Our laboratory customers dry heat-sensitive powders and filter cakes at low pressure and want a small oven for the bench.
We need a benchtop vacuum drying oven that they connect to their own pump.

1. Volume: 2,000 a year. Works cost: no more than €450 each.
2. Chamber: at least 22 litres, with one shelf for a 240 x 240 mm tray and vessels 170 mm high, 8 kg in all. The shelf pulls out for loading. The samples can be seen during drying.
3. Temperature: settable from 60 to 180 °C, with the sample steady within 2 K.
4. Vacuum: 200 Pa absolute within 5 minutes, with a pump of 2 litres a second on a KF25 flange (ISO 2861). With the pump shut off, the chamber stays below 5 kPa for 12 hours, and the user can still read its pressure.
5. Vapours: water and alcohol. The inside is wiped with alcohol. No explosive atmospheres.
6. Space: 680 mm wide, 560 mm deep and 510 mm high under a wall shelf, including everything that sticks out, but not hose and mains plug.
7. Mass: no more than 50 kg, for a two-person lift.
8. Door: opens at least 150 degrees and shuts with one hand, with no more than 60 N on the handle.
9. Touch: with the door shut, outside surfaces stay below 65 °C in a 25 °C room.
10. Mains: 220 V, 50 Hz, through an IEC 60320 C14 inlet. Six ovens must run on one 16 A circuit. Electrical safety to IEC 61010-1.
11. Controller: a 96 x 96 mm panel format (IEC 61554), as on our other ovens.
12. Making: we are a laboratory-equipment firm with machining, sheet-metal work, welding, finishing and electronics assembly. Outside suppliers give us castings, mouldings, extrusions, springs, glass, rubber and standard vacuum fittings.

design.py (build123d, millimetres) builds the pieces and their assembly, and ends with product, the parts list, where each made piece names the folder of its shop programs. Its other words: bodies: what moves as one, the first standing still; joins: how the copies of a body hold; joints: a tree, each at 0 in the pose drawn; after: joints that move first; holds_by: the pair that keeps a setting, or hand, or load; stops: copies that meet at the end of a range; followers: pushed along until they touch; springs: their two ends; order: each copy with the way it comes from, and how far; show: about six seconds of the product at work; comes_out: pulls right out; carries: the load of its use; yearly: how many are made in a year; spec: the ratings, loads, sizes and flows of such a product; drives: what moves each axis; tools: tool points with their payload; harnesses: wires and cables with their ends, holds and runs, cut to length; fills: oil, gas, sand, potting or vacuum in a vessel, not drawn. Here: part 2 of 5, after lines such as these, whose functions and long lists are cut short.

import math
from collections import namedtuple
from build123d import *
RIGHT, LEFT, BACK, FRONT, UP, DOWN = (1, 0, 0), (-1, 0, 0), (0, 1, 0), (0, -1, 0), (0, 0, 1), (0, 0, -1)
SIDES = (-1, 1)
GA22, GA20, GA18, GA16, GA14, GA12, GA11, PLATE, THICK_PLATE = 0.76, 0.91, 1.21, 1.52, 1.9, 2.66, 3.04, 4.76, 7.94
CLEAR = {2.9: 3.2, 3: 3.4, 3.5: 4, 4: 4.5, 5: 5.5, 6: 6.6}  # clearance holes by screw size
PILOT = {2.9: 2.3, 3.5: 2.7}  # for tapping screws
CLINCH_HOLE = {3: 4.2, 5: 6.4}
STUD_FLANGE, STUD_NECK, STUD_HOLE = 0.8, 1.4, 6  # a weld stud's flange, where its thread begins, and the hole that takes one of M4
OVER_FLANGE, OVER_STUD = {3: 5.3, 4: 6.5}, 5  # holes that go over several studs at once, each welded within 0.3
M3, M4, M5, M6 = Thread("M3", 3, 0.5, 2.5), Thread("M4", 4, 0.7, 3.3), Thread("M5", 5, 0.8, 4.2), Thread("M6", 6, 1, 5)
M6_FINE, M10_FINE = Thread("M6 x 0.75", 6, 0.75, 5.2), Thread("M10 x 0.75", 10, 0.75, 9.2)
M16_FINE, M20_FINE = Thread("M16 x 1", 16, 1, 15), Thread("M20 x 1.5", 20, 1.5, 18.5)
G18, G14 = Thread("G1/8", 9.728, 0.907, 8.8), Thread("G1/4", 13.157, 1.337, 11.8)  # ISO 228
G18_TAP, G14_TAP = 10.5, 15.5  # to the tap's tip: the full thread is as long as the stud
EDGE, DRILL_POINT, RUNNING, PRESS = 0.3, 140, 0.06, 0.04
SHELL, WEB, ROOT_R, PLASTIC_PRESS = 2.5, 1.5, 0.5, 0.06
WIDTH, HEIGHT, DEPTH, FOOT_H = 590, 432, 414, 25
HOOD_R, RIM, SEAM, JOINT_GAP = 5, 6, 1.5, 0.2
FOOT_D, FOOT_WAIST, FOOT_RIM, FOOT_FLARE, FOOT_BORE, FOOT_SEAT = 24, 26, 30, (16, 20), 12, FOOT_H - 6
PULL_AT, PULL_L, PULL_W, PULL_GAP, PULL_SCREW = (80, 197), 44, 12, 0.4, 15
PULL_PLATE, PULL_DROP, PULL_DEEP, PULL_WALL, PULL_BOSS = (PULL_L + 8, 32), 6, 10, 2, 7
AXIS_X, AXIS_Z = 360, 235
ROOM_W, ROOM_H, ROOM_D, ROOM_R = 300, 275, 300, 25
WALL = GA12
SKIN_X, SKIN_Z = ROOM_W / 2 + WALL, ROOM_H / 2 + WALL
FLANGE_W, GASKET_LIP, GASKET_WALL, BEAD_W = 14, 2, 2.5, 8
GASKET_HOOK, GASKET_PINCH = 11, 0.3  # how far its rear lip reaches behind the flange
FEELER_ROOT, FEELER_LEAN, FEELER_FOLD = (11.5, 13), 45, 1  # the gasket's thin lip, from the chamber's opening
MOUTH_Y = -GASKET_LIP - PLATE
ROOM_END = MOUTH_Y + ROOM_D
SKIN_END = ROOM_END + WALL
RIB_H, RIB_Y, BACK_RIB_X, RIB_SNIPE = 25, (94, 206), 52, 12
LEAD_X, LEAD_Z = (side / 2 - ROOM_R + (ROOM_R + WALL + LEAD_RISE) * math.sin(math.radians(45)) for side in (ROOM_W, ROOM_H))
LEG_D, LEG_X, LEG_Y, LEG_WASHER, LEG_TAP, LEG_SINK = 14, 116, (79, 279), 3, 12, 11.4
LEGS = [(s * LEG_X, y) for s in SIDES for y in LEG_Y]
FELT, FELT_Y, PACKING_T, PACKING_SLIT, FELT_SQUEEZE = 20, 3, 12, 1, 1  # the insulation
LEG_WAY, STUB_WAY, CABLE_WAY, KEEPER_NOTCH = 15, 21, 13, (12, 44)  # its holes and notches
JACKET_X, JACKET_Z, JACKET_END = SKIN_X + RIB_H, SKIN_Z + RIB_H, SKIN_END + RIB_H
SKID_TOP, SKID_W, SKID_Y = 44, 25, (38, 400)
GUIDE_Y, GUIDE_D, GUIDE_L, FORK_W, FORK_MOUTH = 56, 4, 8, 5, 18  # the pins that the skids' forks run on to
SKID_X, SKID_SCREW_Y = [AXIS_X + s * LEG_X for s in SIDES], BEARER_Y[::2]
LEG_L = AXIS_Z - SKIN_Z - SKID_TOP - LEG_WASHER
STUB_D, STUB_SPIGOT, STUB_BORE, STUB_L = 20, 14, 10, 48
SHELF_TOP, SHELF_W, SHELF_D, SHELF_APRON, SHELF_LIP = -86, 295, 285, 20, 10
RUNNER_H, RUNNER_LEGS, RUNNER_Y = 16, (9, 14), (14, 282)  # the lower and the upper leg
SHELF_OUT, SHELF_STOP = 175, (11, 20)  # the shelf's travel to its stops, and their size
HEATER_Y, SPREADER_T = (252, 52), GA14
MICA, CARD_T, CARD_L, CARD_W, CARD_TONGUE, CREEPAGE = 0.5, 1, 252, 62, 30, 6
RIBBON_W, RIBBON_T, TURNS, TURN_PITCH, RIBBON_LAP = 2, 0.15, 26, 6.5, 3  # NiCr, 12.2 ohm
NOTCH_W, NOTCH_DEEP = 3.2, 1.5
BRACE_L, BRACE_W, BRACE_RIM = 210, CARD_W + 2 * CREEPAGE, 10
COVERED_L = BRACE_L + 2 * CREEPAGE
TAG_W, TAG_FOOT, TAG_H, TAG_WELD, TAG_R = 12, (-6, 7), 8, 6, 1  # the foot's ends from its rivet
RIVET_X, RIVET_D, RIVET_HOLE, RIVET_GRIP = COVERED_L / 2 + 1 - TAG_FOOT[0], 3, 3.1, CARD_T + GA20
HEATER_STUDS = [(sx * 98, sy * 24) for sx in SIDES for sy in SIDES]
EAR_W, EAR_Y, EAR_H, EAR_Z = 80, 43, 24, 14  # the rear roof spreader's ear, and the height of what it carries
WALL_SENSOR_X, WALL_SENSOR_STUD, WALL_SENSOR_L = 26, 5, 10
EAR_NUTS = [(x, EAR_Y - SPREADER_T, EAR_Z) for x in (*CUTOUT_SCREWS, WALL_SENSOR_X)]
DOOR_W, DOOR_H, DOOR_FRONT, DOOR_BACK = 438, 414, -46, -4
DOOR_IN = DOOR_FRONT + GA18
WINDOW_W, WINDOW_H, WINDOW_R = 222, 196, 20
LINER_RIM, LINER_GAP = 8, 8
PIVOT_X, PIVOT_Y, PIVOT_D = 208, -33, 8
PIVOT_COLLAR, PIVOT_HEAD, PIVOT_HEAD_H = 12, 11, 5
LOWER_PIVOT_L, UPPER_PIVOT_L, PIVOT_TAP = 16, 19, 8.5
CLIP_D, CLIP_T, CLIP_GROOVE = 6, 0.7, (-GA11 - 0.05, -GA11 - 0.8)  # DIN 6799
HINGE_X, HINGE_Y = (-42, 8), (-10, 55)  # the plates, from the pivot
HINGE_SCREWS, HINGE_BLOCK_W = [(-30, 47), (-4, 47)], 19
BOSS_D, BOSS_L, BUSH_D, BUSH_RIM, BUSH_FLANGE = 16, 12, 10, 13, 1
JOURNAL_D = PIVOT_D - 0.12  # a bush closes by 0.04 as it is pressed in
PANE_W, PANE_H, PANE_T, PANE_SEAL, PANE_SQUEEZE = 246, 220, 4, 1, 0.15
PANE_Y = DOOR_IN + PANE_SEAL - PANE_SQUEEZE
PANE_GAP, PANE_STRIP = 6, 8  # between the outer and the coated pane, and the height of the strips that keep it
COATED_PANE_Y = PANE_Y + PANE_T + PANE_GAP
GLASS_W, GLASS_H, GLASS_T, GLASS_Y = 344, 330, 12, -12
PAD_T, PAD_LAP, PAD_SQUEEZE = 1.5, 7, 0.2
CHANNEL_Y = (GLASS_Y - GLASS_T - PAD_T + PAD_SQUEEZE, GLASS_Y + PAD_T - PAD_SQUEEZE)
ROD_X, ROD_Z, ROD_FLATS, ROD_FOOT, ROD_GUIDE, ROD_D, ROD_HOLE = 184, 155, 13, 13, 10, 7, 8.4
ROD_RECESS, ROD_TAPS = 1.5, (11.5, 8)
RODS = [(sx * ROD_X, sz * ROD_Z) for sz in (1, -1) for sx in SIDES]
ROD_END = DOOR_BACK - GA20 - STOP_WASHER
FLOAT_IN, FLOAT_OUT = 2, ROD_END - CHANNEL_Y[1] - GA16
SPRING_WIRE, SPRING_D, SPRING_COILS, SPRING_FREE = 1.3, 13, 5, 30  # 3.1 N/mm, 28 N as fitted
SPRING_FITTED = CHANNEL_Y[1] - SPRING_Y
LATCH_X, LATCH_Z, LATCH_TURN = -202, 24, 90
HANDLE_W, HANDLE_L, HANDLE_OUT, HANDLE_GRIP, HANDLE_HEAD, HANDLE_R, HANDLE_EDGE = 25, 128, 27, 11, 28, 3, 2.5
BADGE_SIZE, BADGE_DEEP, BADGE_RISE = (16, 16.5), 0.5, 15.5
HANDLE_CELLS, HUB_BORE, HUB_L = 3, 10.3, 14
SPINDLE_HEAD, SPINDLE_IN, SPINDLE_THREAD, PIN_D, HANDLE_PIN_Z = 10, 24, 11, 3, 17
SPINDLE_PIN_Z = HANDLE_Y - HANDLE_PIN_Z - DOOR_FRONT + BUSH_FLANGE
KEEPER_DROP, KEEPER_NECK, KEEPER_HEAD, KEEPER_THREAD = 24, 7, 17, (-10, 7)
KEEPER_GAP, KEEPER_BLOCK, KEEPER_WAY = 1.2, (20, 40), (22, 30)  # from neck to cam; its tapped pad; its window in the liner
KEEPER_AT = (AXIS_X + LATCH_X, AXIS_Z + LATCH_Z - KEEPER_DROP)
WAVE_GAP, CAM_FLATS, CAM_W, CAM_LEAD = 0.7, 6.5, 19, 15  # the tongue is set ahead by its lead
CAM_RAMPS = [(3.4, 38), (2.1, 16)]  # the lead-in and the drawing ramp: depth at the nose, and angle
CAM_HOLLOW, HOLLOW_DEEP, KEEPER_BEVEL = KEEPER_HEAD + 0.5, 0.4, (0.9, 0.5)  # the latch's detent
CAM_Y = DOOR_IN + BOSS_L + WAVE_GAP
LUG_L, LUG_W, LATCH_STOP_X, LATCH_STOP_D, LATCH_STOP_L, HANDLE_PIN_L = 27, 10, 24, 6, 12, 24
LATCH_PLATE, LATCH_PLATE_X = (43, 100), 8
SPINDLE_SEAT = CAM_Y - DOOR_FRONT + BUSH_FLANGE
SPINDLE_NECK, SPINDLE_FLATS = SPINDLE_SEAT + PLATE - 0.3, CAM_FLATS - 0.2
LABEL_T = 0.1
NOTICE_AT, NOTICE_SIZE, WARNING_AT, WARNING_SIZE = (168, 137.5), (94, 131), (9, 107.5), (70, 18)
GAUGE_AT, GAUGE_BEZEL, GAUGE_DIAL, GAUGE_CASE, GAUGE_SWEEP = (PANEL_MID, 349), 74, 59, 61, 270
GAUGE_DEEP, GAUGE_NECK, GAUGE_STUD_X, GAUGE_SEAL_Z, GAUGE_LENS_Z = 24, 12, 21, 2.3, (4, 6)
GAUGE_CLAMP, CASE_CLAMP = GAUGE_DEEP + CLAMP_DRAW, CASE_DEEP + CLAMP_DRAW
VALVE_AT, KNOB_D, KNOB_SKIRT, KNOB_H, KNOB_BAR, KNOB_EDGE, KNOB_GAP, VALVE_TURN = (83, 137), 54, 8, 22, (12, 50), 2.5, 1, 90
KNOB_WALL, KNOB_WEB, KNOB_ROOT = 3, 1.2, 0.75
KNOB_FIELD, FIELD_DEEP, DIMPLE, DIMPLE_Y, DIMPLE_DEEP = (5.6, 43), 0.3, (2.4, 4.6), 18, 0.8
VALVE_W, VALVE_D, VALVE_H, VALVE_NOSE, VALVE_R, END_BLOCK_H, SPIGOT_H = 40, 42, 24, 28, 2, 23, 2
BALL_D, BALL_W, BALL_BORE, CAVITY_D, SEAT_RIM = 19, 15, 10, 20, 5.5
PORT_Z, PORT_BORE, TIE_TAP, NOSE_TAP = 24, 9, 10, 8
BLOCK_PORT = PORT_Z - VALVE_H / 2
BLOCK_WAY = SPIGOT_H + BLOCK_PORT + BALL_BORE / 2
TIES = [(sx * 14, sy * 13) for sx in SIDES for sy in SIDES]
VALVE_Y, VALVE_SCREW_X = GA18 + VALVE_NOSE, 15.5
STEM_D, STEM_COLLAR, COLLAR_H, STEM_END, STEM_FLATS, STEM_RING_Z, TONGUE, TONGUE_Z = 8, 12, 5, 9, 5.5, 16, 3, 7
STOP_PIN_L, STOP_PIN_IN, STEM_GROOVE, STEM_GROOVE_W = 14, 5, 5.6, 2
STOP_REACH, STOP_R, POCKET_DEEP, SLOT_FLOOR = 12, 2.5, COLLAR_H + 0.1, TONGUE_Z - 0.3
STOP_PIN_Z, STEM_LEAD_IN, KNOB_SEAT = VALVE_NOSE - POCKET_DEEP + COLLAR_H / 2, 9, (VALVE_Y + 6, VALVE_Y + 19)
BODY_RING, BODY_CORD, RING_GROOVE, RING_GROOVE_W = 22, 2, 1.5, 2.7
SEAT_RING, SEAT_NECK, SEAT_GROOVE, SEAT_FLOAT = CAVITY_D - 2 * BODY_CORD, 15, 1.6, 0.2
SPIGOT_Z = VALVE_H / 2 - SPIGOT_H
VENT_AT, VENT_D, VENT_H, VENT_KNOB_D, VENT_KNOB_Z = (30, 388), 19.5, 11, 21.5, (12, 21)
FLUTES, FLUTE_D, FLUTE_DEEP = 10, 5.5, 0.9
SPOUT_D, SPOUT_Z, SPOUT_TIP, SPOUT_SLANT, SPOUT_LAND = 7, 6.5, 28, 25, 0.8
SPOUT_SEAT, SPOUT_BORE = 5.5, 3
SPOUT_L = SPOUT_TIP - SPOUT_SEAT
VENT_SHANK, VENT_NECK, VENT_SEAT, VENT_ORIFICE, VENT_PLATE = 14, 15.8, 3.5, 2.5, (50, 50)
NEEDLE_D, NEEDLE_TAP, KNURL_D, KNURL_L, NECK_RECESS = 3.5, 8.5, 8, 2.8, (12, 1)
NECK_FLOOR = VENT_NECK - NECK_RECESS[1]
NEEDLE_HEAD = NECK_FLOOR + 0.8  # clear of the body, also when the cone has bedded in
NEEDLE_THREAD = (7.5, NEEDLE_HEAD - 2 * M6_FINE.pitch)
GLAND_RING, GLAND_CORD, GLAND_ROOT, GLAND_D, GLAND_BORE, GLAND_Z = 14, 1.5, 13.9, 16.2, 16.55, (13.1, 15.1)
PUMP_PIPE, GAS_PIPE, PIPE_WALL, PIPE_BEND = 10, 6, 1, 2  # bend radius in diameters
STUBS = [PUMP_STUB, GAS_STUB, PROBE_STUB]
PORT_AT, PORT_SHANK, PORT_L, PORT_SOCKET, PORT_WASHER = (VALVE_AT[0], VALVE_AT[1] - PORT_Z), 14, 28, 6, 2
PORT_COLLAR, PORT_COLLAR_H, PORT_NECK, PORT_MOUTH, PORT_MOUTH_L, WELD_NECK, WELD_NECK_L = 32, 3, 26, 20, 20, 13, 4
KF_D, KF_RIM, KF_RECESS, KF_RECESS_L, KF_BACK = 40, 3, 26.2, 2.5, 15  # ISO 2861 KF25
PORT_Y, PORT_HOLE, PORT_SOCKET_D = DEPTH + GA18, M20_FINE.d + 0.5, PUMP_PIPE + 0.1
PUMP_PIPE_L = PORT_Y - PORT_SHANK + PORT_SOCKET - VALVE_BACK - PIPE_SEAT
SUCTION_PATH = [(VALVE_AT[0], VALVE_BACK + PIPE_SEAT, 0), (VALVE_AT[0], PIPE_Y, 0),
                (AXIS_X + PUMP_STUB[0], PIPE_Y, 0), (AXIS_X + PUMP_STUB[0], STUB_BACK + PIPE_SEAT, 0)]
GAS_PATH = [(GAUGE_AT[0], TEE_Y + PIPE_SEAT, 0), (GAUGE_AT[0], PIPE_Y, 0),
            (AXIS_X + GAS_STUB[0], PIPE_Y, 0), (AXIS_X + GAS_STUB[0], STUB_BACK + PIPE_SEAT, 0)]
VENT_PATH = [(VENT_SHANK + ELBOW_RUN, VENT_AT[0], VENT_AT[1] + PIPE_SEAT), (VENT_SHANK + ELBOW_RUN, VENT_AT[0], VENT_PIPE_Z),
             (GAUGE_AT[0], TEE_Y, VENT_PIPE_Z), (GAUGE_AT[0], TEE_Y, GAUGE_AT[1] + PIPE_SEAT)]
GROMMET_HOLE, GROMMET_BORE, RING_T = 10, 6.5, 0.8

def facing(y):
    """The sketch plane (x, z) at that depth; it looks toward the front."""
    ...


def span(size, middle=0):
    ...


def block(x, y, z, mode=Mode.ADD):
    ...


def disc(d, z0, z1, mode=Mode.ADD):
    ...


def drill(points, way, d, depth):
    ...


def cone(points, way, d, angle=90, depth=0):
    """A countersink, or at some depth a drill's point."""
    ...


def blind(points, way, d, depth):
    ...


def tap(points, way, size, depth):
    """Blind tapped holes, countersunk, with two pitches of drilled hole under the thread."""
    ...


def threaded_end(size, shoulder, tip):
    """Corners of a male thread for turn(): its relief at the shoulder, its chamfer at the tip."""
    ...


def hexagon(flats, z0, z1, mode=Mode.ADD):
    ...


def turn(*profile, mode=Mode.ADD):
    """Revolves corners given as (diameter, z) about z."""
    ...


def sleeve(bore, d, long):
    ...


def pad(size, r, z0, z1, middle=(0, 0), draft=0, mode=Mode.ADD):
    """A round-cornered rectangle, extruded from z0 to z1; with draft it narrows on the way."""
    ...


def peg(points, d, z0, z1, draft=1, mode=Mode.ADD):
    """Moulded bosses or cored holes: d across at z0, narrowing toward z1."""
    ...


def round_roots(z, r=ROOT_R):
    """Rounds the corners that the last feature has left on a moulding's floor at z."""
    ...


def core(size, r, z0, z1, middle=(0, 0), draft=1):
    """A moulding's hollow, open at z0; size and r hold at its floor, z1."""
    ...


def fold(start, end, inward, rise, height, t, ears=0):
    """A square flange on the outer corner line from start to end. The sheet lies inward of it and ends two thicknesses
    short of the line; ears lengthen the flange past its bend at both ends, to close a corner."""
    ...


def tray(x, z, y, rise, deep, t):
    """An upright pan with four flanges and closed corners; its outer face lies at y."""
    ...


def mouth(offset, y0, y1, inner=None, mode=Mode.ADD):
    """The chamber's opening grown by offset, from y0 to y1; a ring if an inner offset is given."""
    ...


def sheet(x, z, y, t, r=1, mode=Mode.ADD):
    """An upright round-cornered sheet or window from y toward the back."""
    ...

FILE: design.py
def make_finger_pull():
    """A pocket that shows through the side cover; z = 0 is the cover's inner face."""
    with BuildPart() as pull:
        pad(PULL_PLATE, 4, 0, -PULL_WALL, (0, -PULL_DROP), 1)
        pad((PULL_L, PULL_W), 2.5, 0, GA20, draft=1)
        round_roots(0, PULL_GAP)
        pad((PULL_L + 1, PULL_W + 1), 3, -PULL_WALL, -PULL_DEEP - PULL_WALL, draft=1)
        round_roots(-PULL_WALL)
        fillet(pull.edges().group_by(Axis.Z)[0], PULL_WALL)
        peg([(0, -PULL_SCREW)], PULL_BOSS, -PULL_WALL, -PULL_DEEP)
        round_roots(-PULL_WALL)
        pad((PULL_L - 2 * WEB, PULL_W - 2 * WEB), 1.2, GA20, -PULL_DEEP, draft=1, mode=Mode.SUBTRACT)
        round_roots(-PULL_DEEP, 0.8)
        drill([(0, -PULL_SCREW, 0)], DOWN, PILOT[3.5], PULL_DEEP)
    return pull.part


def make_foot():
    with BuildPart() as foot:
        turn((FOOT_BORE + 1, 0), (FOOT_D, 0), (FOOT_WAIST, FOOT_FLARE[0]), (FOOT_RIM, FOOT_FLARE[1]), (FOOT_RIM, FOOT_H),
             (CLEAR[5], FOOT_H), (CLEAR[5], FOOT_SEAT), (FOOT_BORE, FOOT_SEAT))
        fillet(foot.edges().filter_by(GeomType.CIRCLE).group_by(Axis.Z)[0], 1)
    return foot.part


def hinge_plate(hole):
    with BuildPart() as plate:
        with BuildSketch() as outline:
            with Locations((HINGE_X[0], HINGE_Y[0])):
                Rectangle(HINGE_X[1] - HINGE_X[0], HINGE_Y[1] - HINGE_Y[0], align=Align.MIN)
            fillet(outline.vertices(), 4)
            Circle(hole / 2, mode=Mode.SUBTRACT)
            with Locations(*HINGE_SCREWS):
                Circle(CLEAR[5] / 2, mode=Mode.SUBTRACT)
        extrude(amount=-GA11)
    return plate.part


def make_lower_hinge():
    return hinge_plate(CLEAR[5])


def make_upper_hinge():
    return hinge_plate(PIVOT_D)


def make_hinge_block():
    """The tapped pad of a hinge plate, welded to a front rail"""
    with BuildPart() as hinge_block:
        pad((HINGE_X[1] - HINGE_X[0], HINGE_BLOCK_W), 2, 0, THICK_PLATE, (sum(HINGE_X) / 2, HINGE_SCREWS[0][1]))
        drill([(x, y, 0) for x, y in HINGE_SCREWS], UP, M5.d, THICK_PLATE)
    return hinge_block.part


def make_lower_pivot():
    collar, d = AXIS_Z - DOOR_H / 2 - BUSH_FLANGE - FOOT_H, JOURNAL_D
    with BuildPart() as pivot:
        turn((0, 0), (PIVOT_COLLAR, 0), (PIVOT_COLLAR, collar), (d, collar), (d, LOWER_PIVOT_L - 1), (d - 2, LOWER_PIVOT_L), (0, LOWER_PIVOT_L))
        tap([(0, 0, 0)], UP, M5, PIVOT_TAP)
    return pivot.part


def make_upper_pivot():
    """Drops through the hinge plate into the door; a DIN 6799 clip under the plate keeps it."""
    d, (upper, lower) = JOURNAL_D, CLIP_GROOVE
    with BuildPart() as pivot:
        turn((0, PIVOT_HEAD_H), (PIVOT_HEAD, PIVOT_HEAD_H), (PIVOT_HEAD, 0), (d, 0), (d, upper), (CLIP_D, upper), (CLIP_D, lower),
             (d, lower), (d, 1 - UPPER_PIVOT_L), (d - 2, -UPPER_PIVOT_L), (0, -UPPER_PIVOT_L))
        chamfer(pivot.edges().group_by(Axis.Z)[-1], 0.75)
    return pivot.part


def make_keeper_block():
    """The keeper's tapped pad, welded behind the mullion"""
    with BuildPart() as keeper_block:
        pad(KEEPER_BLOCK, 2, 0, THICK_PLATE)
        drill([(0, 0, 0)], UP, M6.d, THICK_PLATE)
    return keeper_block.part


def make_keeper():
    """A mushroom stud, screwed in or out to set how tightly the door shuts."""
    (tip, shoulder), under, (wide, high) = KEEPER_THREAD, -CAM_Y, KEEPER_BEVEL
    with BuildPart() as keeper:
        turn((0, under + 4.5), (KEEPER_HEAD - 4, under + 4.5), (KEEPER_HEAD, under + 2.5), (KEEPER_HEAD, under + high),
             (KEEPER_HEAD - 2 * wide, under), (KEEPER_NECK, under), (KEEPER_NECK, shoulder), *threaded_end(M6, shoulder, tip), (0, tip))
    return keeper.part


# Chamber, heaters and insulation

def make_chamber_half():
    """The right wall with half of the roof and floor; the seams are welded inside and ground flush."""
    with BuildPart() as half:
        mouth(WALL, -GASKET_LIP, ROOM_END, inner=0)
        split(bisect_by=Plane.YZ)
    return half.part


def make_chamber_back():
    with BuildPart() as back:
        mouth(WALL, ROOM_END, SKIN_END)
        drill([(x, ROOM_END, z) for x, z in STUBS], BACK, STUB_SPIGOT + 0.2, WALL)
    return back.part


def make_mouth_flange():
    with BuildPart() as flange:
        mouth(FLANGE_W, MOUTH_Y, -GASKET_LIP, inner=0)
    return flange.part


def make_chamber_rib():
    """Half a ring, over the roof or under the floor, so that it bridges the chamber's seam; two are butt-welded to a hoop."""
    with BuildPart() as rib:
        mouth(WALL + RIB_H, *span(PLATE), inner=WALL)
        split(bisect_by=Plane.XY)
        drill([(s * LEAD_X, -PLATE / 2, LEAD_Z) for s in SIDES], BACK, GROMMET_HOLE, PLATE)
    return rib.part


def make_back_rib():
    with BuildPart() as rib:
        with BuildSketch(Plane.YZ) as outline:
            Rectangle(RIB_H, 2 * SKIN_Z, align=(Align.MIN, Align.CENTER))
            chamfer(outline.vertices().group_by(Axis.X)[-1], RIB_SNIPE)
        extrude(amount=PLATE / 2, both=True)
    return rib.part


def make_stub():
    """Leads through the insulation to a G1/4 port; its end face takes the copper ring."""
    with BuildPart() as stub:
        turn((STUB_BORE, -WALL), (STUB_SPIGOT, -WALL), (STUB_SPIGOT, 0), (STUB_D, 0), (STUB_D, STUB_L), (STUB_BORE, STUB_L))
        ends = stub.edges().group_by(Axis.Z)
        chamfer(ends[0] + ends[-1], EDGE)
        tap([(0, 0, STUB_L)], DOWN, G14, G14_TAP)
    return stub.part


def make_chamber_leg():
    with BuildPart() as leg:
        disc(LEG_D, 0, LEG_L)
        chamfer(leg.edges().filter_by(GeomType.CIRCLE), 0.5)
        tap([(0, 0, 0)], UP, M5, LEG_TAP)
    return leg.part


def make_leg_washer():
    return washer(CLEAR[5], 16, LEG_WASHER)


def skid_blank():
    nose, tail = SKID_Y
    fork = [(FORK_MOUTH / 2, nose), (FORK_W / 2, GUIDE_Y - GUIDE_D), (FORK_W / 2, GUIDE_Y)]
    with BuildPart() as skid:
        pad((SKID_W, tail - nose), 2, 0, PLATE, (0, (nose + tail) / 2))
        with BuildSketch():
            Polygon(*fork, *[(-x, y) for x, y in fork[::-1]], align=None)
            with Locations((0, GUIDE_Y)):
                Circle(FORK_W / 2)
        extrude(amount=PLATE, mode=Mode.SUBTRACT)
    return skid.part


def make_skid():
    """Screwed under two legs on the bench. Pushed by its tail, it slides over the bearers until its fork lies on the guide pin."""
    blank = skid_blank()
    with BuildPart() as skid:
        add(blank)
        drill([(0, y, 0) for y in LEG_Y], UP, CLEAR[5], PLATE)
        cone([(0, y, 0) for y in LEG_Y], UP, LEG_SINK)
        drill([(0, y, 0) for y in SKID_SCREW_Y], UP, M5.d, PLATE)
    return skid.part


def make_shelf_runner():
    """A channel on the right wall: the shelf lies on its lower leg, and the upper one keeps it from tipping."""
    with BuildPart() as runner:
        block((-GA18, 0), RUNNER_Y, span(RUNNER_H - 4 * GA18))
        for s, leg in zip(SIDES, RUNNER_LEGS):
            fold((0, RUNNER_Y[0], s * RUNNER_H / 2), (0, RUNNER_Y[1], s * RUNNER_H / 2), (0, 0, -s), LEFT, leg, GA18)
    return runner.part


def make_shelf_stop():
    """Under a runner's upper leg. The drawn shelf hangs, so that its lip meets it; raised level, the shelf comes out."""
    with BuildPart() as stop:
        pad(SHELF_STOP, 1, -GA18, 0)
    return stop.part


def make_shelf():
    """In front an apron, too wide to enter the runners, and behind a lip that runs under their upper legs.
    The origin is the middle of the top's rear edge."""
    half = SHELF_W / 2 - 2.5
    with BuildPart() as shelf:
        pad((SHELF_W, SHELF_D - 4 * GA14), 2, -GA14, 0, (0, -SHELF_D / 2))
        fold((-half, -SHELF_D, 0), (half, -SHELF_D, 0), BACK, DOWN, SHELF_APRON, GA14)
        fold((-half, 0, -GA14), (half, 0, -GA14), FRONT, UP, SHELF_LIP + GA14, GA14)
    return shelf.part


def make_gasket():
    """Silicone of 60 Shore A, post-cured; it straddles the mouth flange. The door's springs fold its thin lip, drawn free, which follows a
    warped flange so that the pump can take hold; the atmosphere then squeezes the bead by about a quarter.
    Its rear lip pinches the flange, and reaches twice as far behind it as the hot silicone outgrows the steel."""
    shoulder, tip = MOUTH_Y - GASKET_WALL, GLASS_Y - FEELER_FOLD
    with BuildPart() as gasket:
        for root, mode in zip(FEELER_ROOT[::-1], (Mode.ADD, Mode.SUBTRACT)):
            with BuildSketch(facing(shoulder)):
                RectangleRounded(ROOM_W + 2 * root, ROOM_H + 2 * root, ROOM_R + root)
            extrude(amount=shoulder - tip, taper=-FEELER_LEAN, mode=mode)
        mouth(FLANGE_W + GASKET_WALL, tip, shoulder, mode=Mode.INTERSECT)
        mouth((FLANGE_W + BEAD_W) / 2, GLASS_Y, MOUTH_Y, inner=(FLANGE_W - BEAD_W) / 2)
        fillet(gasket.edges(Select.LAST).group_by(Axis.Y)[0], 3)
        mouth(FLANGE_W + GASKET_WALL, shoulder, 0, inner=0.5)
        mouth(FLANGE_W, MOUTH_Y, -GASKET_LIP - GASKET_PINCH, mode=Mode.SUBTRACT)
        mouth(FLANGE_W - GASKET_HOOK, MOUTH_Y, 0, mode=Mode.SUBTRACT)
    return gasket.part


def make_heat_spreader():
    """Lies between a heater and the wall, which conducts too little by itself."""
    with BuildPart() as spreader:
        pad((BRACE_L, BRACE_W), 3, 0, SPREADER_T)
        drill([(x, y, 0) for x, y in HEATER_STUDS], UP, OVER_FLANGE[4], SPREADER_T)
    return spreader.part


def make_sensing_spreader():
    """The rear one on the roof, where the wall is hottest. Its ear carries the cut-out and the wall sensor, facing the back."""
    plain = make_heat_spreader()
    with BuildPart() as spreader:
        add(plain)
        block(span(EAR_W), (0, EAR_Y - 2 * SPREADER_T), (0, SPREADER_T))
        fold((-EAR_W / 2, EAR_Y, 0), (EAR_W / 2, EAR_Y, 0), FRONT, UP, EAR_H, SPREADER_T)
        drill(EAR_NUTS, BACK, CLINCH_HOLE[3], SPREADER_T)
    return spreader.part


def mica(long, wide, t):
    """As long as the brace, with a tongue toward each tag."""
    with BuildPart() as leaf:
        with BuildSketch() as outline:
            Rectangle(BRACE_L, wide)
            Rectangle(long, CARD_TONGUE)
            fillet(outline.vertices(), 2)
        extrude(amount=t)
        drill([(x, y, 0) for x, y in HEATER_STUDS], UP, OVER_FLANGE[4], t)
    return leaf.part


def make_inner_mica():
    return mica(CARD_L + CREEPAGE, BRACE_W, MICA)


def make_mica_spacer():
    """The second layer between ribbon and wall; past its ends the rivets' heads find room."""
    return mica(COVERED_L, BRACE_W, CARD_T)


def make_mica_card():
    """The notches in its edges keep the turns apart when the hot ribbon slackens."""
    leaf = mica(CARD_L, CARD_W + 2 * NOTCH_DEEP, CARD_T)
    with BuildPart() as card:
        add(leaf)
        with BuildSketch():
            with Locations(*[(s * TURN_PITCH / 2, s * (CARD_W / 2 + NOTCH_DEEP)) for s in SIDES]), GridLocations(TURN_PITCH, 0, TURNS, 1):
                RectangleRounded(NOTCH_W, 2 * NOTCH_DEEP, 0.5)
        extrude(amount=CARD_T, mode=Mode.SUBTRACT)
        drill([(s * RIVET_X, 0, 0) for s in SIDES], UP, RIVET_HOLE, CARD_T)
    return card.part


def make_outer_mica():
    return mica(COVERED_L, BRACE_W, MICA)


def make_heater_ribbon():
    """Wound round the card: straight across its face, on the slant behind it. Each end is folded toward its tag and steps up on the foot."""
    first, edge, foot = -TURNS * TURN_PITCH / 2, CARD_W / 2, RIVET_X + TAG_FOOT[0]
    with BuildPart() as ribbon:
        with BuildSketch():
            with GridLocations(TURN_PITCH, 0, TURNS, 1):
                Polygon(*[(x, -edge) for x in span(RIBBON_W, -TURN_PITCH / 2)], *[(x, edge) for x in span(-RIBBON_W, TURN_PITCH / 2)], align=None)
        extrude(amount=-RIBBON_T)
        with BuildSketch(Plane.XY.offset(CARD_T)):
            with GridLocations(TURN_PITCH, 0, TURNS - 1, 1):
                Rectangle(RIBBON_W, CARD_W)
        extrude(amount=RIBBON_T)
        with BuildSketch(Plane.XY.offset(-RIBBON_T)):
            with Locations(*[(s * TURN_PITCH / 2, s * (edge + RIBBON_T / 2)) for s in SIDES]), GridLocations(TURN_PITCH, 0, TURNS, 1):
                Rectangle(RIBBON_W, RIBBON_T)
        extrude(amount=CARD_T + 2 * RIBBON_T)
        with PolarLocations(0, 2):
            block(span(RIBBON_W, first), (-edge, RIBBON_W / 2), (CARD_T, CARD_T + RIBBON_T))
            block((-foot, first), span(RIBBON_W), (CARD_T, CARD_T + RIBBON_T))
            block((-foot, RIBBON_T - foot), span(RIBBON_W), (CARD_T, RIVET_GRIP + RIBBON_T))
            block((-foot - RIBBON_LAP, -foot), span(RIBBON_W), (RIVET_GRIP, RIVET_GRIP + RIBBON_T))
    return ribbon.part


def make_heater_tag():
    """Riveted to the card, so that no pull reaches the ribbon; the ribbon is welded on its foot, the lead on its leg."""
    heel, toe = TAG_FOOT
    with BuildPart() as tag:
        block((heel, toe - 2 * GA20), span(TAG_W), (0, GA20))
        fold((toe, -TAG_W / 2, 0), (toe, TAG_W / 2, 0), LEFT, UP, TAG_H, GA20)
        fillet(tag.edges().filter_by(Axis.Z).group_by(Axis.X)[0] + tag.edges().filter_by(Axis.X).group_by(Axis.Z)[-1], TAG_R)
        drill([(0, 0, 0)], UP, RIVET_HOLE, GA20)
    return tag.part


def make_brace():
    with BuildPart() as brace:
        block(span(BRACE_L), span(BRACE_W - 4 * GA20), (0, GA20))
        for s in SIDES:
            fold((-BRACE_L / 2, s * BRACE_W / 2, 0), (BRACE_L / 2, s * BRACE_W / 2, 0), (0, -s, 0), UP, BRACE_RIM, GA20)
        drill([(x, y, 0) for x, y in HEATER_STUDS], UP, OVER_STUD, GA20)
    return brace.part


def make_mouth_packing():
    """A slit ring that closes the gap under the blanket's front edge."""
    with BuildPart() as packing:
        mouth(WALL + RIB_H + FELT_SQUEEZE, FELT_Y, FELT_Y + PACKING_T, inner=WALL)
        block(span(PACKING_SLIT), (0, DEPTH), (-HEIGHT / 2, 0), Mode.SUBTRACT)
    return packing.part


def make_blanket():
    """Laid once round the ribs, it gives as they grow with the heat. Its ends meet under the floor, each hooked over two legs."""
    with BuildPart() as blanket:
        mouth(WALL + RIB_H + FELT, FELT_Y, JACKET_END + FELT, inner=WALL + RIB_H)
        block(span(JOINT_GAP), (0, DEPTH), (-HEIGHT / 2, 0), Mode.SUBTRACT)
        drill([(x, y, -JACKET_Z) for x, y in LEGS], DOWN, LEG_WAY, FELT)
        block((-JACKET_X - FELT, -JACKET_X), (0, KEEPER_NOTCH[0]), span(KEEPER_NOTCH[1], KEEPER_AT[1] - AXIS_Z), Mode.SUBTRACT)
    return blanket.part


def make_back_mat():
    """Lies on the back ribs, squeezed in the blanket's end. Its upper edge folds back from the cut-out's button."""
    with BuildPart() as mat:
        mouth(WALL + RIB_H + FELT_SQUEEZE, JACKET_END, JACKET_END + FELT)
        drill([(x, JACKET_END, z) for x, z in STUBS], BACK, STUB_WAY, FELT)
        with BuildSketch(facing(JACKET_END)):  # the wires lie in notches of its rim
            with Locations(Location((-LEAD_X, LEAD_Z), 135), Location((WALL_SENSOR_X, SKIN_Z + EAR_Z), 90)), Locations((RIB_H / 2, 0)):
                SlotCenterToCenter(RIB_H, CABLE_WAY)
        extrude(amount=FELT, dir=BACK, mode=Mode.SUBTRACT)
    return mat.part


# Door

def make_door_pan():
    """Its corners are welded and dressed with the bosses, as the pivots bear on the flanges there; drawn as folded"""
    with BuildPart() as pan:
        tray(span(DOOR_W), span(DOOR_H), DOOR_FRONT, BACK, DOOR_BACK - DOOR_FRONT, GA18)
        sheet(span(WINDOW_W), span(WINDOW_H), DOOR_FRONT, GA18, WINDOW_R, Mode.SUBTRACT)
        drill([(LATCH_X, DOOR_FRONT, LATCH_Z)], BACK, BUSH_D + 0.3, GA18)
        drill([(PIVOT_X, PIVOT_Y, -DOOR_H / 2)], UP, BUSH_D + 0.3, GA18)
        drill([(PIVOT_X, PIVOT_Y, DOOR_H / 2)], DOWN, BUSH_RIM + 0.4, GA18)
    return pan.part


def make_door_liner():
    """Covers springs and latch."""
    inset = 2 * GA18 + 1
    with BuildPart() as liner:
        tray(span(DOOR_W - inset), span(DOOR_H - inset), DOOR_BACK, FRONT, LINER_RIM, GA20)
        mouth(FLANGE_W + GASKET_WALL + LINER_GAP, DOOR_BACK - GA20, DOOR_BACK, mode=Mode.SUBTRACT)
        drill([(x, DOOR_BACK, z) for x, z in RODS], FRONT, OVER_STUD, GA20)
        sheet(span(KEEPER_WAY[0], LATCH_X), span(KEEPER_WAY[1], LATCH_Z - KEEPER_DROP), DOOR_BACK - GA20, GA20, 7, Mode.SUBTRACT)
    return liner.part


def make_door_boss():
    """Welded inside the pan, at both pivots and at the latch, and then reamed"""
    return sleeve(BUSH_D, BOSS_D, BOSS_L)


def make_door_bush():
    d = BUSH_D + PRESS
    with BuildPart() as bush:
        turn((PIVOT_D, -BUSH_FLANGE), (BUSH_RIM, -BUSH_FLANGE), (BUSH_RIM, 0), (d, 0), (d, BOSS_L - 0.8), (d - 0.5, BOSS_L), (PIVOT_D, BOSS_L))
        chamfer(bush.edges().filter_by(GeomType.CIRCLE).group_by(SortBy.RADIUS)[0], EDGE)
    return bush.part


def make_outer_pane():
    with BuildPart() as pane:
        sheet(span(PANE_W), span(PANE_H), 0, PANE_T, 5)
    return pane.part


def make_pane_seal():
    """Bonded between the door pan and the outer pane"""
    with BuildPart() as seal:
        sheet(span(PANE_W), span(PANE_H), 0, PANE_SEAL, 5)
        sheet(span(WINDOW_W + 4), span(WINDOW_H + 4), 0, PANE_SEAL, WINDOW_R + 2, Mode.SUBTRACT)
    return seal.part


def make_pane_spacer():
    """A strip between the two panes' upper or lower edges; the open sides let the gap breathe."""
    with BuildPart() as spacer:
        block(span(PANE_W), (PANE_Y + PANE_T, COATED_PANE_Y), (PANE_H / 2 - PANE_STRIP, PANE_H / 2))
    return spacer.part


def make_sealing_glass():
    with BuildPart() as glass:
        sheet(span(GLASS_W), span(GLASS_H), -GLASS_T, GLASS_T, 6)
    return glass.part


def make_glass_pad():
    """A silicone channel on the glass's upper or lower edge"""
    edge, middle = GLASS_H / 2, GLASS_Y - GLASS_T / 2
    with BuildPart() as glass_pad:
        with BuildSketch(Plane.YZ) as section:
            with Locations((middle, edge - PAD_LAP)):
                Rectangle(GLASS_T + 2 * PAD_T, PAD_LAP + PAD_T, align=(Align.CENTER, Align.MIN))
                Rectangle(GLASS_T, PAD_LAP, align=(Align.CENTER, Align.MIN), mode=Mode.SUBTRACT)
            fillet(section.vertices().group_by(Axis.Y)[-1], PAD_T)
        extrude(amount=GLASS_W / 2 - 7, both=True)
    return glass_pad.part


def make_glass_support():
    """A channel over the pad."""
    top, half, short = GLASS_H / 2 + PAD_T + GA16, ROD_X + 11, GLASS_W / 2 - 4
    front, back, leg = CHANNEL_Y[0] - GA16, CHANNEL_Y[1] + GA16, PAD_LAP + PAD_T + GA16
    with BuildPart() as support:
        block((-half, half), (front + 2 * GA16, back - 2 * GA16), (top - GA16, top))
        fold((-short, front, top), (short, front, top), BACK, DOWN, leg, GA16)
        fold((-half, back, top), (half, back, top), FRONT, DOWN, leg, GA16)
        for s in SIDES:
            sheet(span(22, s * ROD_X), (ROD_Z - 10, top - 2 * GA16), CHANNEL_Y[1], GA16, 3)
        drill([(s * ROD_X, back, ROD_Z) for s in SIDES], FRONT, ROD_HOLE, GA16)
    return support.part


def make_glass_rod():
    """Screws on a stud of the pan, guides a spring and a support, and carries the liner"""
    shoulder, end = CHANNEL_Y[1] - FLOAT_IN - DOOR_IN, ROD_END - DOOR_IN
    with BuildPart() as rod:
        hexagon(ROD_FLATS, 0, ROD_FOOT)
        disc(ROD_GUIDE, ROD_FOOT, shoulder)
        disc(ROD_D, shoulder, end)
        chamfer(rod.edges().group_by(Axis.Z)[-1], EDGE)
        disc(M4.drill, 0, end, Mode.SUBTRACT)
        disc(STUD_HOLE, 0, ROD_RECESS, Mode.SUBTRACT)
        tap([(0, 0, 0)], UP, M4, ROD_TAPS[0])
        tap([(0, 0, end)], DOWN, M4, ROD_TAPS[1])
    return rod.part


def make_glass_spring():
    return washer(SPRING_D - 2 * SPRING_WIRE, SPRING_D, SPRING_FITTED)


def handle_moulding():
    """A ribbed bar on a square head, cored from behind; z runs outward along the spindle."""
    top, tip, neck = HANDLE_HEAD / 2, HANDLE_HEAD / 2 - HANDLE_L, SHELL - WEB - HANDLE_HEAD / 2
    under, roof, room = HANDLE_OUT - HANDLE_GRIP, HANDLE_OUT - SHELL, HANDLE_W - 2 * SHELL
    cell, badge = (neck - tip - SHELL + WEB) / HANDLE_CELLS, (0, tip + BADGE_RISE)
    with BuildPart() as handle:
        pad((HANDLE_W, HANDLE_L), HANDLE_R, HANDLE_OUT, 0, (0, (top + tip) / 2), 1)
        with BuildSketch(Plane.YZ):  # room for the fingers
            Polygon((-HANDLE_L, 0), (under * math.tan(math.radians(1)) - top, 0), (-top, under), (-HANDLE_L, under), align=None)
        extrude(amount=HANDLE_W, both=True, mode=Mode.SUBTRACT)
        fillet(handle.edges().group_by(Axis.Z)[-1], HANDLE_EDGE)
        fillet(handle.edges().sort_by_distance((0, -top, under))[0], SHELL)
        for k in range(HANDLE_CELLS):
            core((room, cell - WEB), 0.6, 0, roof, (0, neck - (k + 0.5) * cell + WEB / 2), 0.5)
        core((room, HANDLE_HEAD - 2 * SHELL), 0.6, 0, roof, draft=0.5)
        peg([(0, 0)], SPINDLE_HEAD + 2 * WEB, roof, roof - HUB_L, 0.5)
        round_roots(roof)
        pad((WEB, HANDLE_HEAD - WEB), 0.4, roof, roof - HUB_L + 1, draft=0.5)  # ties the hub to the head
        peg([(0, 0)], HUB_BORE, roof - HUB_L, roof, 0.5, Mode.SUBTRACT)
        round_roots(roof)
        pad([side + 1 for side in BADGE_SIZE], 1.5, roof, roof - BADGE_DEEP, badge, 30)  # keeps the wall even under the badge
        pad(BADGE_SIZE, 1, HANDLE_OUT, HANDLE_OUT - BADGE_DEEP, badge, 2, Mode.SUBTRACT)
    return handle.part


def make_handle():
    moulding = handle_moulding()
    with BuildPart() as handle:
        add(moulding)
        drill([(-HANDLE_W / 2, 0, HANDLE_PIN_Z)], RIGHT, PIN_D, HANDLE_W)
    return handle.part


def make_spindle():
    """z = 0 is the shoulder on the bush's flange, and z runs into the door"""
    d, tip = JOURNAL_D, SPINDLE_NECK + SPINDLE_THREAD
    with BuildPart() as spindle:
        turn((0, -SPINDLE_IN), (SPINDLE_HEAD, -SPINDLE_IN), (SPINDLE_HEAD, 0), (d, 0), (d, SPINDLE_NECK), *threaded_end(M6, SPINDLE_NECK, tip), (0, tip))
        chamfer(spindle.edges().group_by(Axis.Z)[0], EDGE)
        with PolarLocations(0, 4):
            block((SPINDLE_FLATS / 2, PIVOT_D), span(PIVOT_D), (SPINDLE_SEAT, SPINDLE_NECK), Mode.SUBTRACT)
        drill([(-SPINDLE_HEAD / 2, 0, SPINDLE_PIN_Z)], RIGHT, PIN_D, SPINDLE_HEAD)
    return spindle.part


def make_latch_plate():
    """Welded round the spindle's boss: it carries the cam's two stops, and spreads a pull on the handle over the pan."""
    with BuildPart() as plate:
        pad(LATCH_PLATE, 4, 0, -PLATE, (LATCH_PLATE_X, 0))
        drill([(0, 0, 0)], DOWN, BOSS_D + JOINT_GAP, PLATE)
    return plate.part


def cam_blank():
    reach = KEEPER_DROP - KEEPER_NECK / 2 - KEEPER_GAP
    with BuildPart() as cam:
        with BuildSketch():
            Circle(reach)
            with Locations(Rot(0, 0, -CAM_LEAD) * Pos(0, CAM_W / 2)):
                RectangleRounded(CAM_W, 2 * reach, 9, align=(Align.CENTER, Align.MAX), mode=Mode.INTERSECT)
            RectangleRounded(LUG_L, LUG_W, 1.5, align=(Align.MIN, Align.CENTER))
        extrude(amount=-PLATE)
        with BuildSketch():
            Circle(PIVOT_D / 2 + 0.05)
            Rectangle(CAM_FLATS, CAM_FLATS, mode=Mode.INTERSECT)
        extrude(amount=-PLATE, mode=Mode.SUBTRACT)
    return cam.part


def make_latch_cam():
    blank, nose = cam_blank(), -CAM_W / 2
    with BuildPart() as cam:
        add(blank)
        drill([(0, -KEEPER_DROP, 0)], DOWN, CAM_HOLLOW, HOLLOW_DEEP)
        with BuildSketch(Plane.XZ.rotated((0, 0, -CAM_LEAD))):
            for deep, angle in CAM_RAMPS:
                Polygon((nose, 0), (nose, -deep), (nose + deep / math.tan(math.radians(angle)), 0), align=None)
        extrude(amount=KEEPER_DROP, both=True, mode=Mode.SUBTRACT)
    return cam.part

def label(size, r):
    with BuildPart() as film:
        pad(size, r, 0, LABEL_T)
    return film.part


def make_notice_label():
    return label(NOTICE_SIZE, 3)


def make_warning_label():
    return label(WARNING_SIZE, 0.5)


# Vacuum valve, vent and lines

def make_valve_body():
    """Holds ball and seats."""
    with BuildPart() as body:
        pad((VALVE_W, VALVE_NOSE + VALVE_D / 2), VALVE_R, *span(VALVE_H), (0, (VALVE_D / 2 - VALVE_NOSE) / 2))
        disc(CAVITY_D, *span(VALVE_H), Mode.SUBTRACT)
        for s in SIDES:
            cone([(0, 0, s * VALVE_H / 2)], (0, 0, -s), CAVITY_D + 2 * EDGE)
        drill([(x, y, VALVE_H / 2) for x, y in TIES], DOWN, CLEAR[4], VALVE_H)
        drill([(0, 0, 0)], FRONT, STEM_D, VALVE_NOSE)
        tap([(s * VALVE_SCREW_X, -VALVE_NOSE, 0) for s in SIDES], BACK, M4, NOSE_TAP)
        with BuildSketch(facing(-VALVE_NOSE)) as pocket:
            Circle(STOP_REACH)
            with Locations(Rot(0, 0, -VALVE_TURN / 2) * Pos(-PIN_D / 2, -PIN_D / 2)):
                Rectangle(2 * STOP_REACH, 2 * STOP_REACH, align=Align.MIN, mode=Mode.INTERSECT)
            fillet(pocket.vertices().filter_by(lambda corner: abs(corner.Y) > PIN_D), STOP_R)
            Circle(STEM_COLLAR / 2 + 0.25)
        extrude(amount=POCKET_DEEP, dir=BACK, mode=Mode.SUBTRACT)
        cone([(0, POCKET_DEEP - VALVE_NOSE, 0)], BACK, STEM_LEAD_IN, 60)  # for the stem's O-ring
    return body.part


def end_block(tapped):
    """Its spigot centres it and backs one seat."""
    port, ties = [(0, VALVE_D / 2, BLOCK_PORT)], [(x, y, 0) for x, y in TIES]
    with BuildPart() as end:
        pad((VALVE_W, VALVE_D), VALVE_R, 0, END_BLOCK_H)
        disc(CAVITY_D - RUNNING, -SPIGOT_H, 0)
        chamfer(end.edges().group_by(Axis.Z)[0], EDGE)
        with BuildSketch():
            Circle(BODY_RING / 2 + RING_GROOVE_W)
            Circle(BODY_RING / 2, mode=Mode.SUBTRACT)
        extrude(amount=RING_GROOVE, mode=Mode.SUBTRACT)
        blind([(0, 0, -SPIGOT_H)], UP, BALL_BORE, BLOCK_WAY)
        drill(port, FRONT, PORT_BORE, VALVE_D / 2)
        tap(port, FRONT, G14, G14_TAP)
        if tapped:
            tap(ties, UP, M4, TIE_TAP)
        else:
            drill(ties, UP, CLEAR[4], END_BLOCK_H)
    return end.part


def make_inlet_block():
    return end_block(tapped=False)


def make_outlet_block():
    return end_block(tapped=True)


def make_valve_ball():
    """Its slot lies across the bore, so that the shut ball floats on to the seat"""
    with BuildPart() as ball:
        Sphere(BALL_D / 2)
        disc(BALL_D + 1, *span(BALL_W), Mode.INTERSECT)
        disc(BALL_BORE, *span(BALL_W), Mode.SUBTRACT)
        for s in SIDES:
            cone([(0, 0, s * BALL_W / 2)], (0, 0, -s), BALL_BORE + 2 * EDGE)
        block(span(BALL_D), (-BALL_D, -SLOT_FLOOR), span(TONGUE), Mode.SUBTRACT)
    return ball.part


def make_valve_seat():
    """The O-ring round its neck seals it and keeps it pressed on the ball as the PTFE wears and creeps"""
    with BuildPart() as seat:
        disc(CAVITY_D - RUNNING, SEAT_RIM, SPIGOT_Z - SEAT_GROOVE)
        disc(SEAT_NECK, SEAT_RIM, SPIGOT_Z - SEAT_FLOAT)
        chamfer(seat.edges().group_by(Axis.Z)[0], EDGE)
        disc(BALL_BORE, 0, VALVE_H, Mode.SUBTRACT)
        Sphere(BALL_D / 2, mode=Mode.SUBTRACT)
    return seat.part


def turned_stem():
    """z runs from the ball's centre to the knob"""
    d, groove, collar, end = STEM_D - RUNNING, span(STEM_GROOVE_W, STEM_RING_Z), span(COLLAR_H, STOP_PIN_Z), KNOB_SEAT[1]
    with BuildPart() as stem:
        turn((0, TONGUE_Z), (d - 1, TONGUE_Z), (d, TONGUE_Z + 1), (d, groove[0]), (STEM_GROOVE, groove[0]), (STEM_GROOVE, groove[1]), (d, groove[1]),
             (d, collar[0]), (STEM_COLLAR, collar[0]), (STEM_COLLAR, collar[1]), (STEM_END, collar[1]),
             (STEM_END, end - 0.5), (STEM_END - 1, end), (0, end))
    return stem.part


def make_valve_stem():
    turned = turned_stem()
    with BuildPart() as stem:
        add(turned)
        for s in SIDES:
            block(span(STEM_D), (s * (TONGUE - RUNNING) / 2, s * STEM_D), (TONGUE_Z, CAVITY_D / 2), Mode.SUBTRACT)
            block((s * STEM_FLATS / 2, s * STEM_END), span(STEM_END), KNOB_SEAT, Mode.SUBTRACT)
        with Locations(Pos(0, 0, STOP_PIN_Z) * Rot(0, 0, -VALVE_TURN / 2) * Rot(0, 90, 0)):
            Cylinder(PIN_D / 2, STEM_COLLAR, mode=Mode.SUBTRACT)
    return stem.part


def make_valve_knob():
    """A disc with a bar across it; the dimple marks the pointing end. The stem's flats drive it, and its knurl keeps it on."""
    field = KNOB_H - FIELD_DEEP
    skirt, roof = KNOB_SKIRT - KNOB_WALL, KNOB_H - SHELL
    with BuildPart() as knob:
        peg([(0, 0)], KNOB_D, 0, KNOB_SKIRT, 2)
        fillet(knob.edges().group_by(Axis.Z)[-1], 0.8)
        pad(KNOB_BAR, 5, KNOB_SKIRT, KNOB_H, draft=2)
        round_roots(KNOB_SKIRT, KNOB_ROOT)
        fillet(knob.edges().group_by(Axis.Z)[-1], KNOB_EDGE)
        peg([(0, 0)], KNOB_D - 2 * KNOB_WALL, 0, skirt, 2, Mode.SUBTRACT)
        round_roots(skirt, KNOB_ROOT)
        with BuildSketch(Plane.XY.offset(skirt)) as bore:
            Circle((STEM_END + 0.1) / 2)  # the knurl stands 0.3 over the stem's size
            Rectangle(STEM_FLATS + 0.25, KNOB_D, mode=Mode.INTERSECT)
            fillet(bore.vertices(), 0.6)
        extrude(amount=roof - skirt, taper=0.5, mode=Mode.SUBTRACT)
        round_roots(roof)
        with BuildSketch(Plane.XY.offset(skirt)) as hollows:
            RectangleRounded(*(side - 2 * KNOB_WALL for side in KNOB_BAR), 2)
            Circle(STEM_END / 2 + KNOB_WEB, mode=Mode.SUBTRACT)
            fillet(hollows.vertices().sort_by_distance((0, 0))[:4], 0.7)
        extrude(amount=roof - skirt, taper=0.5, mode=Mode.SUBTRACT)
        round_roots(roof)
        pad(KNOB_FIELD, 2.5, KNOB_H, field, draft=2, mode=Mode.SUBTRACT)
        round_roots(field, 0.25)
        pad(DIMPLE, 1.1, field, KNOB_H - DIMPLE_DEEP, (0, DIMPLE_Y), mode=Mode.SUBTRACT)
        round_roots(KNOB_H - DIMPLE_DEEP, 0.4)
    return knob.part


def make_vent_body():
    """A needle valve through the left wall: M16 x 1 shank, G1/8 inside, air from the spout below.
    The O-ring on its neck runs in the knob, in vacuum grease: it seals the needle's thread and keeps the setting"""
    with BuildPart() as body:
        turn((0, VENT_NECK), (GLAND_D, VENT_NECK), (GLAND_D, GLAND_Z[1]), (GLAND_ROOT, GLAND_Z[1]), (GLAND_ROOT, GLAND_Z[0]), (GLAND_D, GLAND_Z[0]),
             (GLAND_D, VENT_H), (VENT_D, VENT_H), (VENT_D, 0), *threaded_end(M16_FINE, 0, -VENT_SHANK), (0, -VENT_SHANK))
        chamfer(body.edges().filter_by(GeomType.CIRCLE).sort_by(Axis.Z)[-1], EDGE)
        disc(VENT_ORIFICE, -VENT_SHANK, VENT_SEAT, Mode.SUBTRACT)
        disc(M6_FINE.drill, VENT_SEAT, VENT_NECK, Mode.SUBTRACT)
        tap([(0, 0, -VENT_SHANK)], UP, G18, G18_TAP)
        drill([(0, 0, VENT_NECK)], DOWN, *NECK_RECESS)  # for the knob's hub
        tap([(0, 0, NECK_FLOOR)], DOWN, M6_FINE, NEEDLE_TAP)
        drill([(0, 0, SPOUT_Z)], BACK, SPOUT_BORE, VENT_D)
        drill([(0, SPOUT_SEAT, SPOUT_Z)], BACK, SPOUT_D, VENT_D)
    return body.part


def make_vent_spout():
    """Points down to keep dust out; its end is cut on the slant."""
    d = SPOUT_D + PRESS
    with BuildPart() as spout:
        turn((SPOUT_BORE, 0), (d - 0.5, 0), (d, 0.8), (d, SPOUT_L), (SPOUT_BORE, SPOUT_L))
        with BuildSketch(Plane.XZ):
            with Locations(Location((SPOUT_LAND - SPOUT_D / 2, SPOUT_L), SPOUT_SLANT)):
                Rectangle(SPOUT_D, SPOUT_L, align=(Align.MIN, Align.MAX))
        extrude(amount=SPOUT_D, both=True, mode=Mode.SUBTRACT)
    return spout.part


def make_vent_needle():
    """A 60 degree cone on an M6 x 0.75 thread, knurled for the knob"""
    slope, top = 2 * math.tan(math.radians(30)), NEEDLE_HEAD + KNURL_L
    with BuildPart() as needle:
        turn((0, top), (KNURL_D, top), (KNURL_D, NEEDLE_HEAD), *threaded_end(M6_FINE, NEEDLE_HEAD, NEEDLE_THREAD[0]), (NEEDLE_D, NEEDLE_THREAD[0]),
             (NEEDLE_D, VENT_SEAT + (NEEDLE_D - VENT_ORIFICE) / slope), (VENT_ORIFICE - slope, VENT_SEAT - 1), (0, VENT_SEAT - 1))
        chamfer(needle.edges().group_by(Axis.Z)[-1], EDGE)
    return needle.part


def make_vent_knob():
    roof = VENT_KNOB_Z[1] - SHELL
    with BuildPart() as knob:
        peg([(0, 0)], VENT_KNOB_D, *VENT_KNOB_Z, 1)
        fillet(knob.edges().group_by(Axis.Z)[-1], 1.5)
        flutes = [tuple(place.position)[:2] for place in PolarLocations((VENT_KNOB_D + FLUTE_D) / 2 - FLUTE_DEEP, FLUTES)]
        peg(flutes, FLUTE_D, *VENT_KNOB_Z[::-1], mode=Mode.SUBTRACT)
        peg([(0, 0)], GLAND_BORE, VENT_KNOB_Z[0], roof, 0.5, Mode.SUBTRACT)
        round_roots(roof)
        chamfer(knob.edges().group_by(Axis.Z)[0].sort_by(SortBy.LENGTH)[-1], EDGE)  # leads the O-ring in
        peg([(0, 0)], KNURL_D + 2 * WEB, roof, NEEDLE_HEAD)
        round_roots(roof)
        disc(KNURL_D - PLASTIC_PRESS, NEEDLE_HEAD, roof, Mode.SUBTRACT)
        round_roots(roof)
    return knob.part


def make_pump_port():
    """ISO 2861 KF25 flange on an M20 x 1.5 bulkhead."""
    rim = PORT_L - KF_RIM
    root, thread_tip = rim - (KF_D - PORT_NECK) / 2 * math.tan(math.radians(KF_BACK)), WELD_NECK_L - PORT_SHANK
    with BuildPart() as port:
        turn((0, PORT_L), (KF_D, PORT_L), (KF_D, rim), (PORT_NECK, root), (PORT_NECK, PORT_COLLAR_H), (PORT_COLLAR, PORT_COLLAR_H), (PORT_COLLAR, 0),
             *threaded_end(M20_FINE, 0, thread_tip), (WELD_NECK, thread_tip), (WELD_NECK, -PORT_SHANK), (0, -PORT_SHANK))
        disc(PUMP_PIPE - 2 * PIPE_WALL, -PORT_SHANK, PORT_L, Mode.SUBTRACT)
        blind([(0, 0, PORT_L)], DOWN, PORT_MOUTH, PORT_MOUTH_L)
        drill([(0, 0, PORT_L)], DOWN, KF_RECESS, KF_RECESS_L)
        drill([(0, 0, -PORT_SHANK)], UP, PORT_SOCKET_D, PORT_SOCKET)
    return port.part


def pipe(path, d):
    """Stainless tube through the corners of path."""
    with BuildPart() as tube:
        with BuildLine() as centre:
            FilletPolyline(*path, radius=PIPE_BEND * d)
        with BuildSketch(Plane(path[0], z_dir=Vector(path[1]) - Vector(path[0]))):
            Circle(d / 2)
            Circle(d / 2 - PIPE_WALL, mode=Mode.SUBTRACT)
        sweep(path=centre.wire())
    return tube.part


def make_suction_pipe():
    return pipe(SUCTION_PATH, PUMP_PIPE)


def make_gas_pipe():
    return pipe(GAS_PATH, GAS_PIPE)


def make_vent_pipe():
    return pipe(VENT_PATH, GAS_PIPE)


def make_pump_pipe():
    return washer(PUMP_PIPE - 2 * PIPE_WALL, PUMP_PIPE, PUMP_PIPE_L)


def stirrup(wide, high, deep, t):
    """A U over an instrument's back, deep behind the panel's face, with its legs on the panel."""
    block(span(wide - 4 * t), span(high), (-deep - t, -deep))
    for s in SIDES:
        fold((s * wide / 2, -high / 2, -deep - t), (s * wide / 2, high / 2, -deep - t), (-s, 0, 0), UP, deep + t - GA18, t)


def make_gauge_clamp():
    with BuildPart() as clamp:
        stirrup(GAUGE_BEZEL, 30, GAUGE_CLAMP, GA18)
        drill([(0, 0, -GAUGE_CLAMP)], DOWN, 21, GA18)
        drill([(s * GAUGE_STUD_X, 0, -GAUGE_CLAMP) for s in SIDES], DOWN, CLEAR[4], GA18)
    return clamp.part
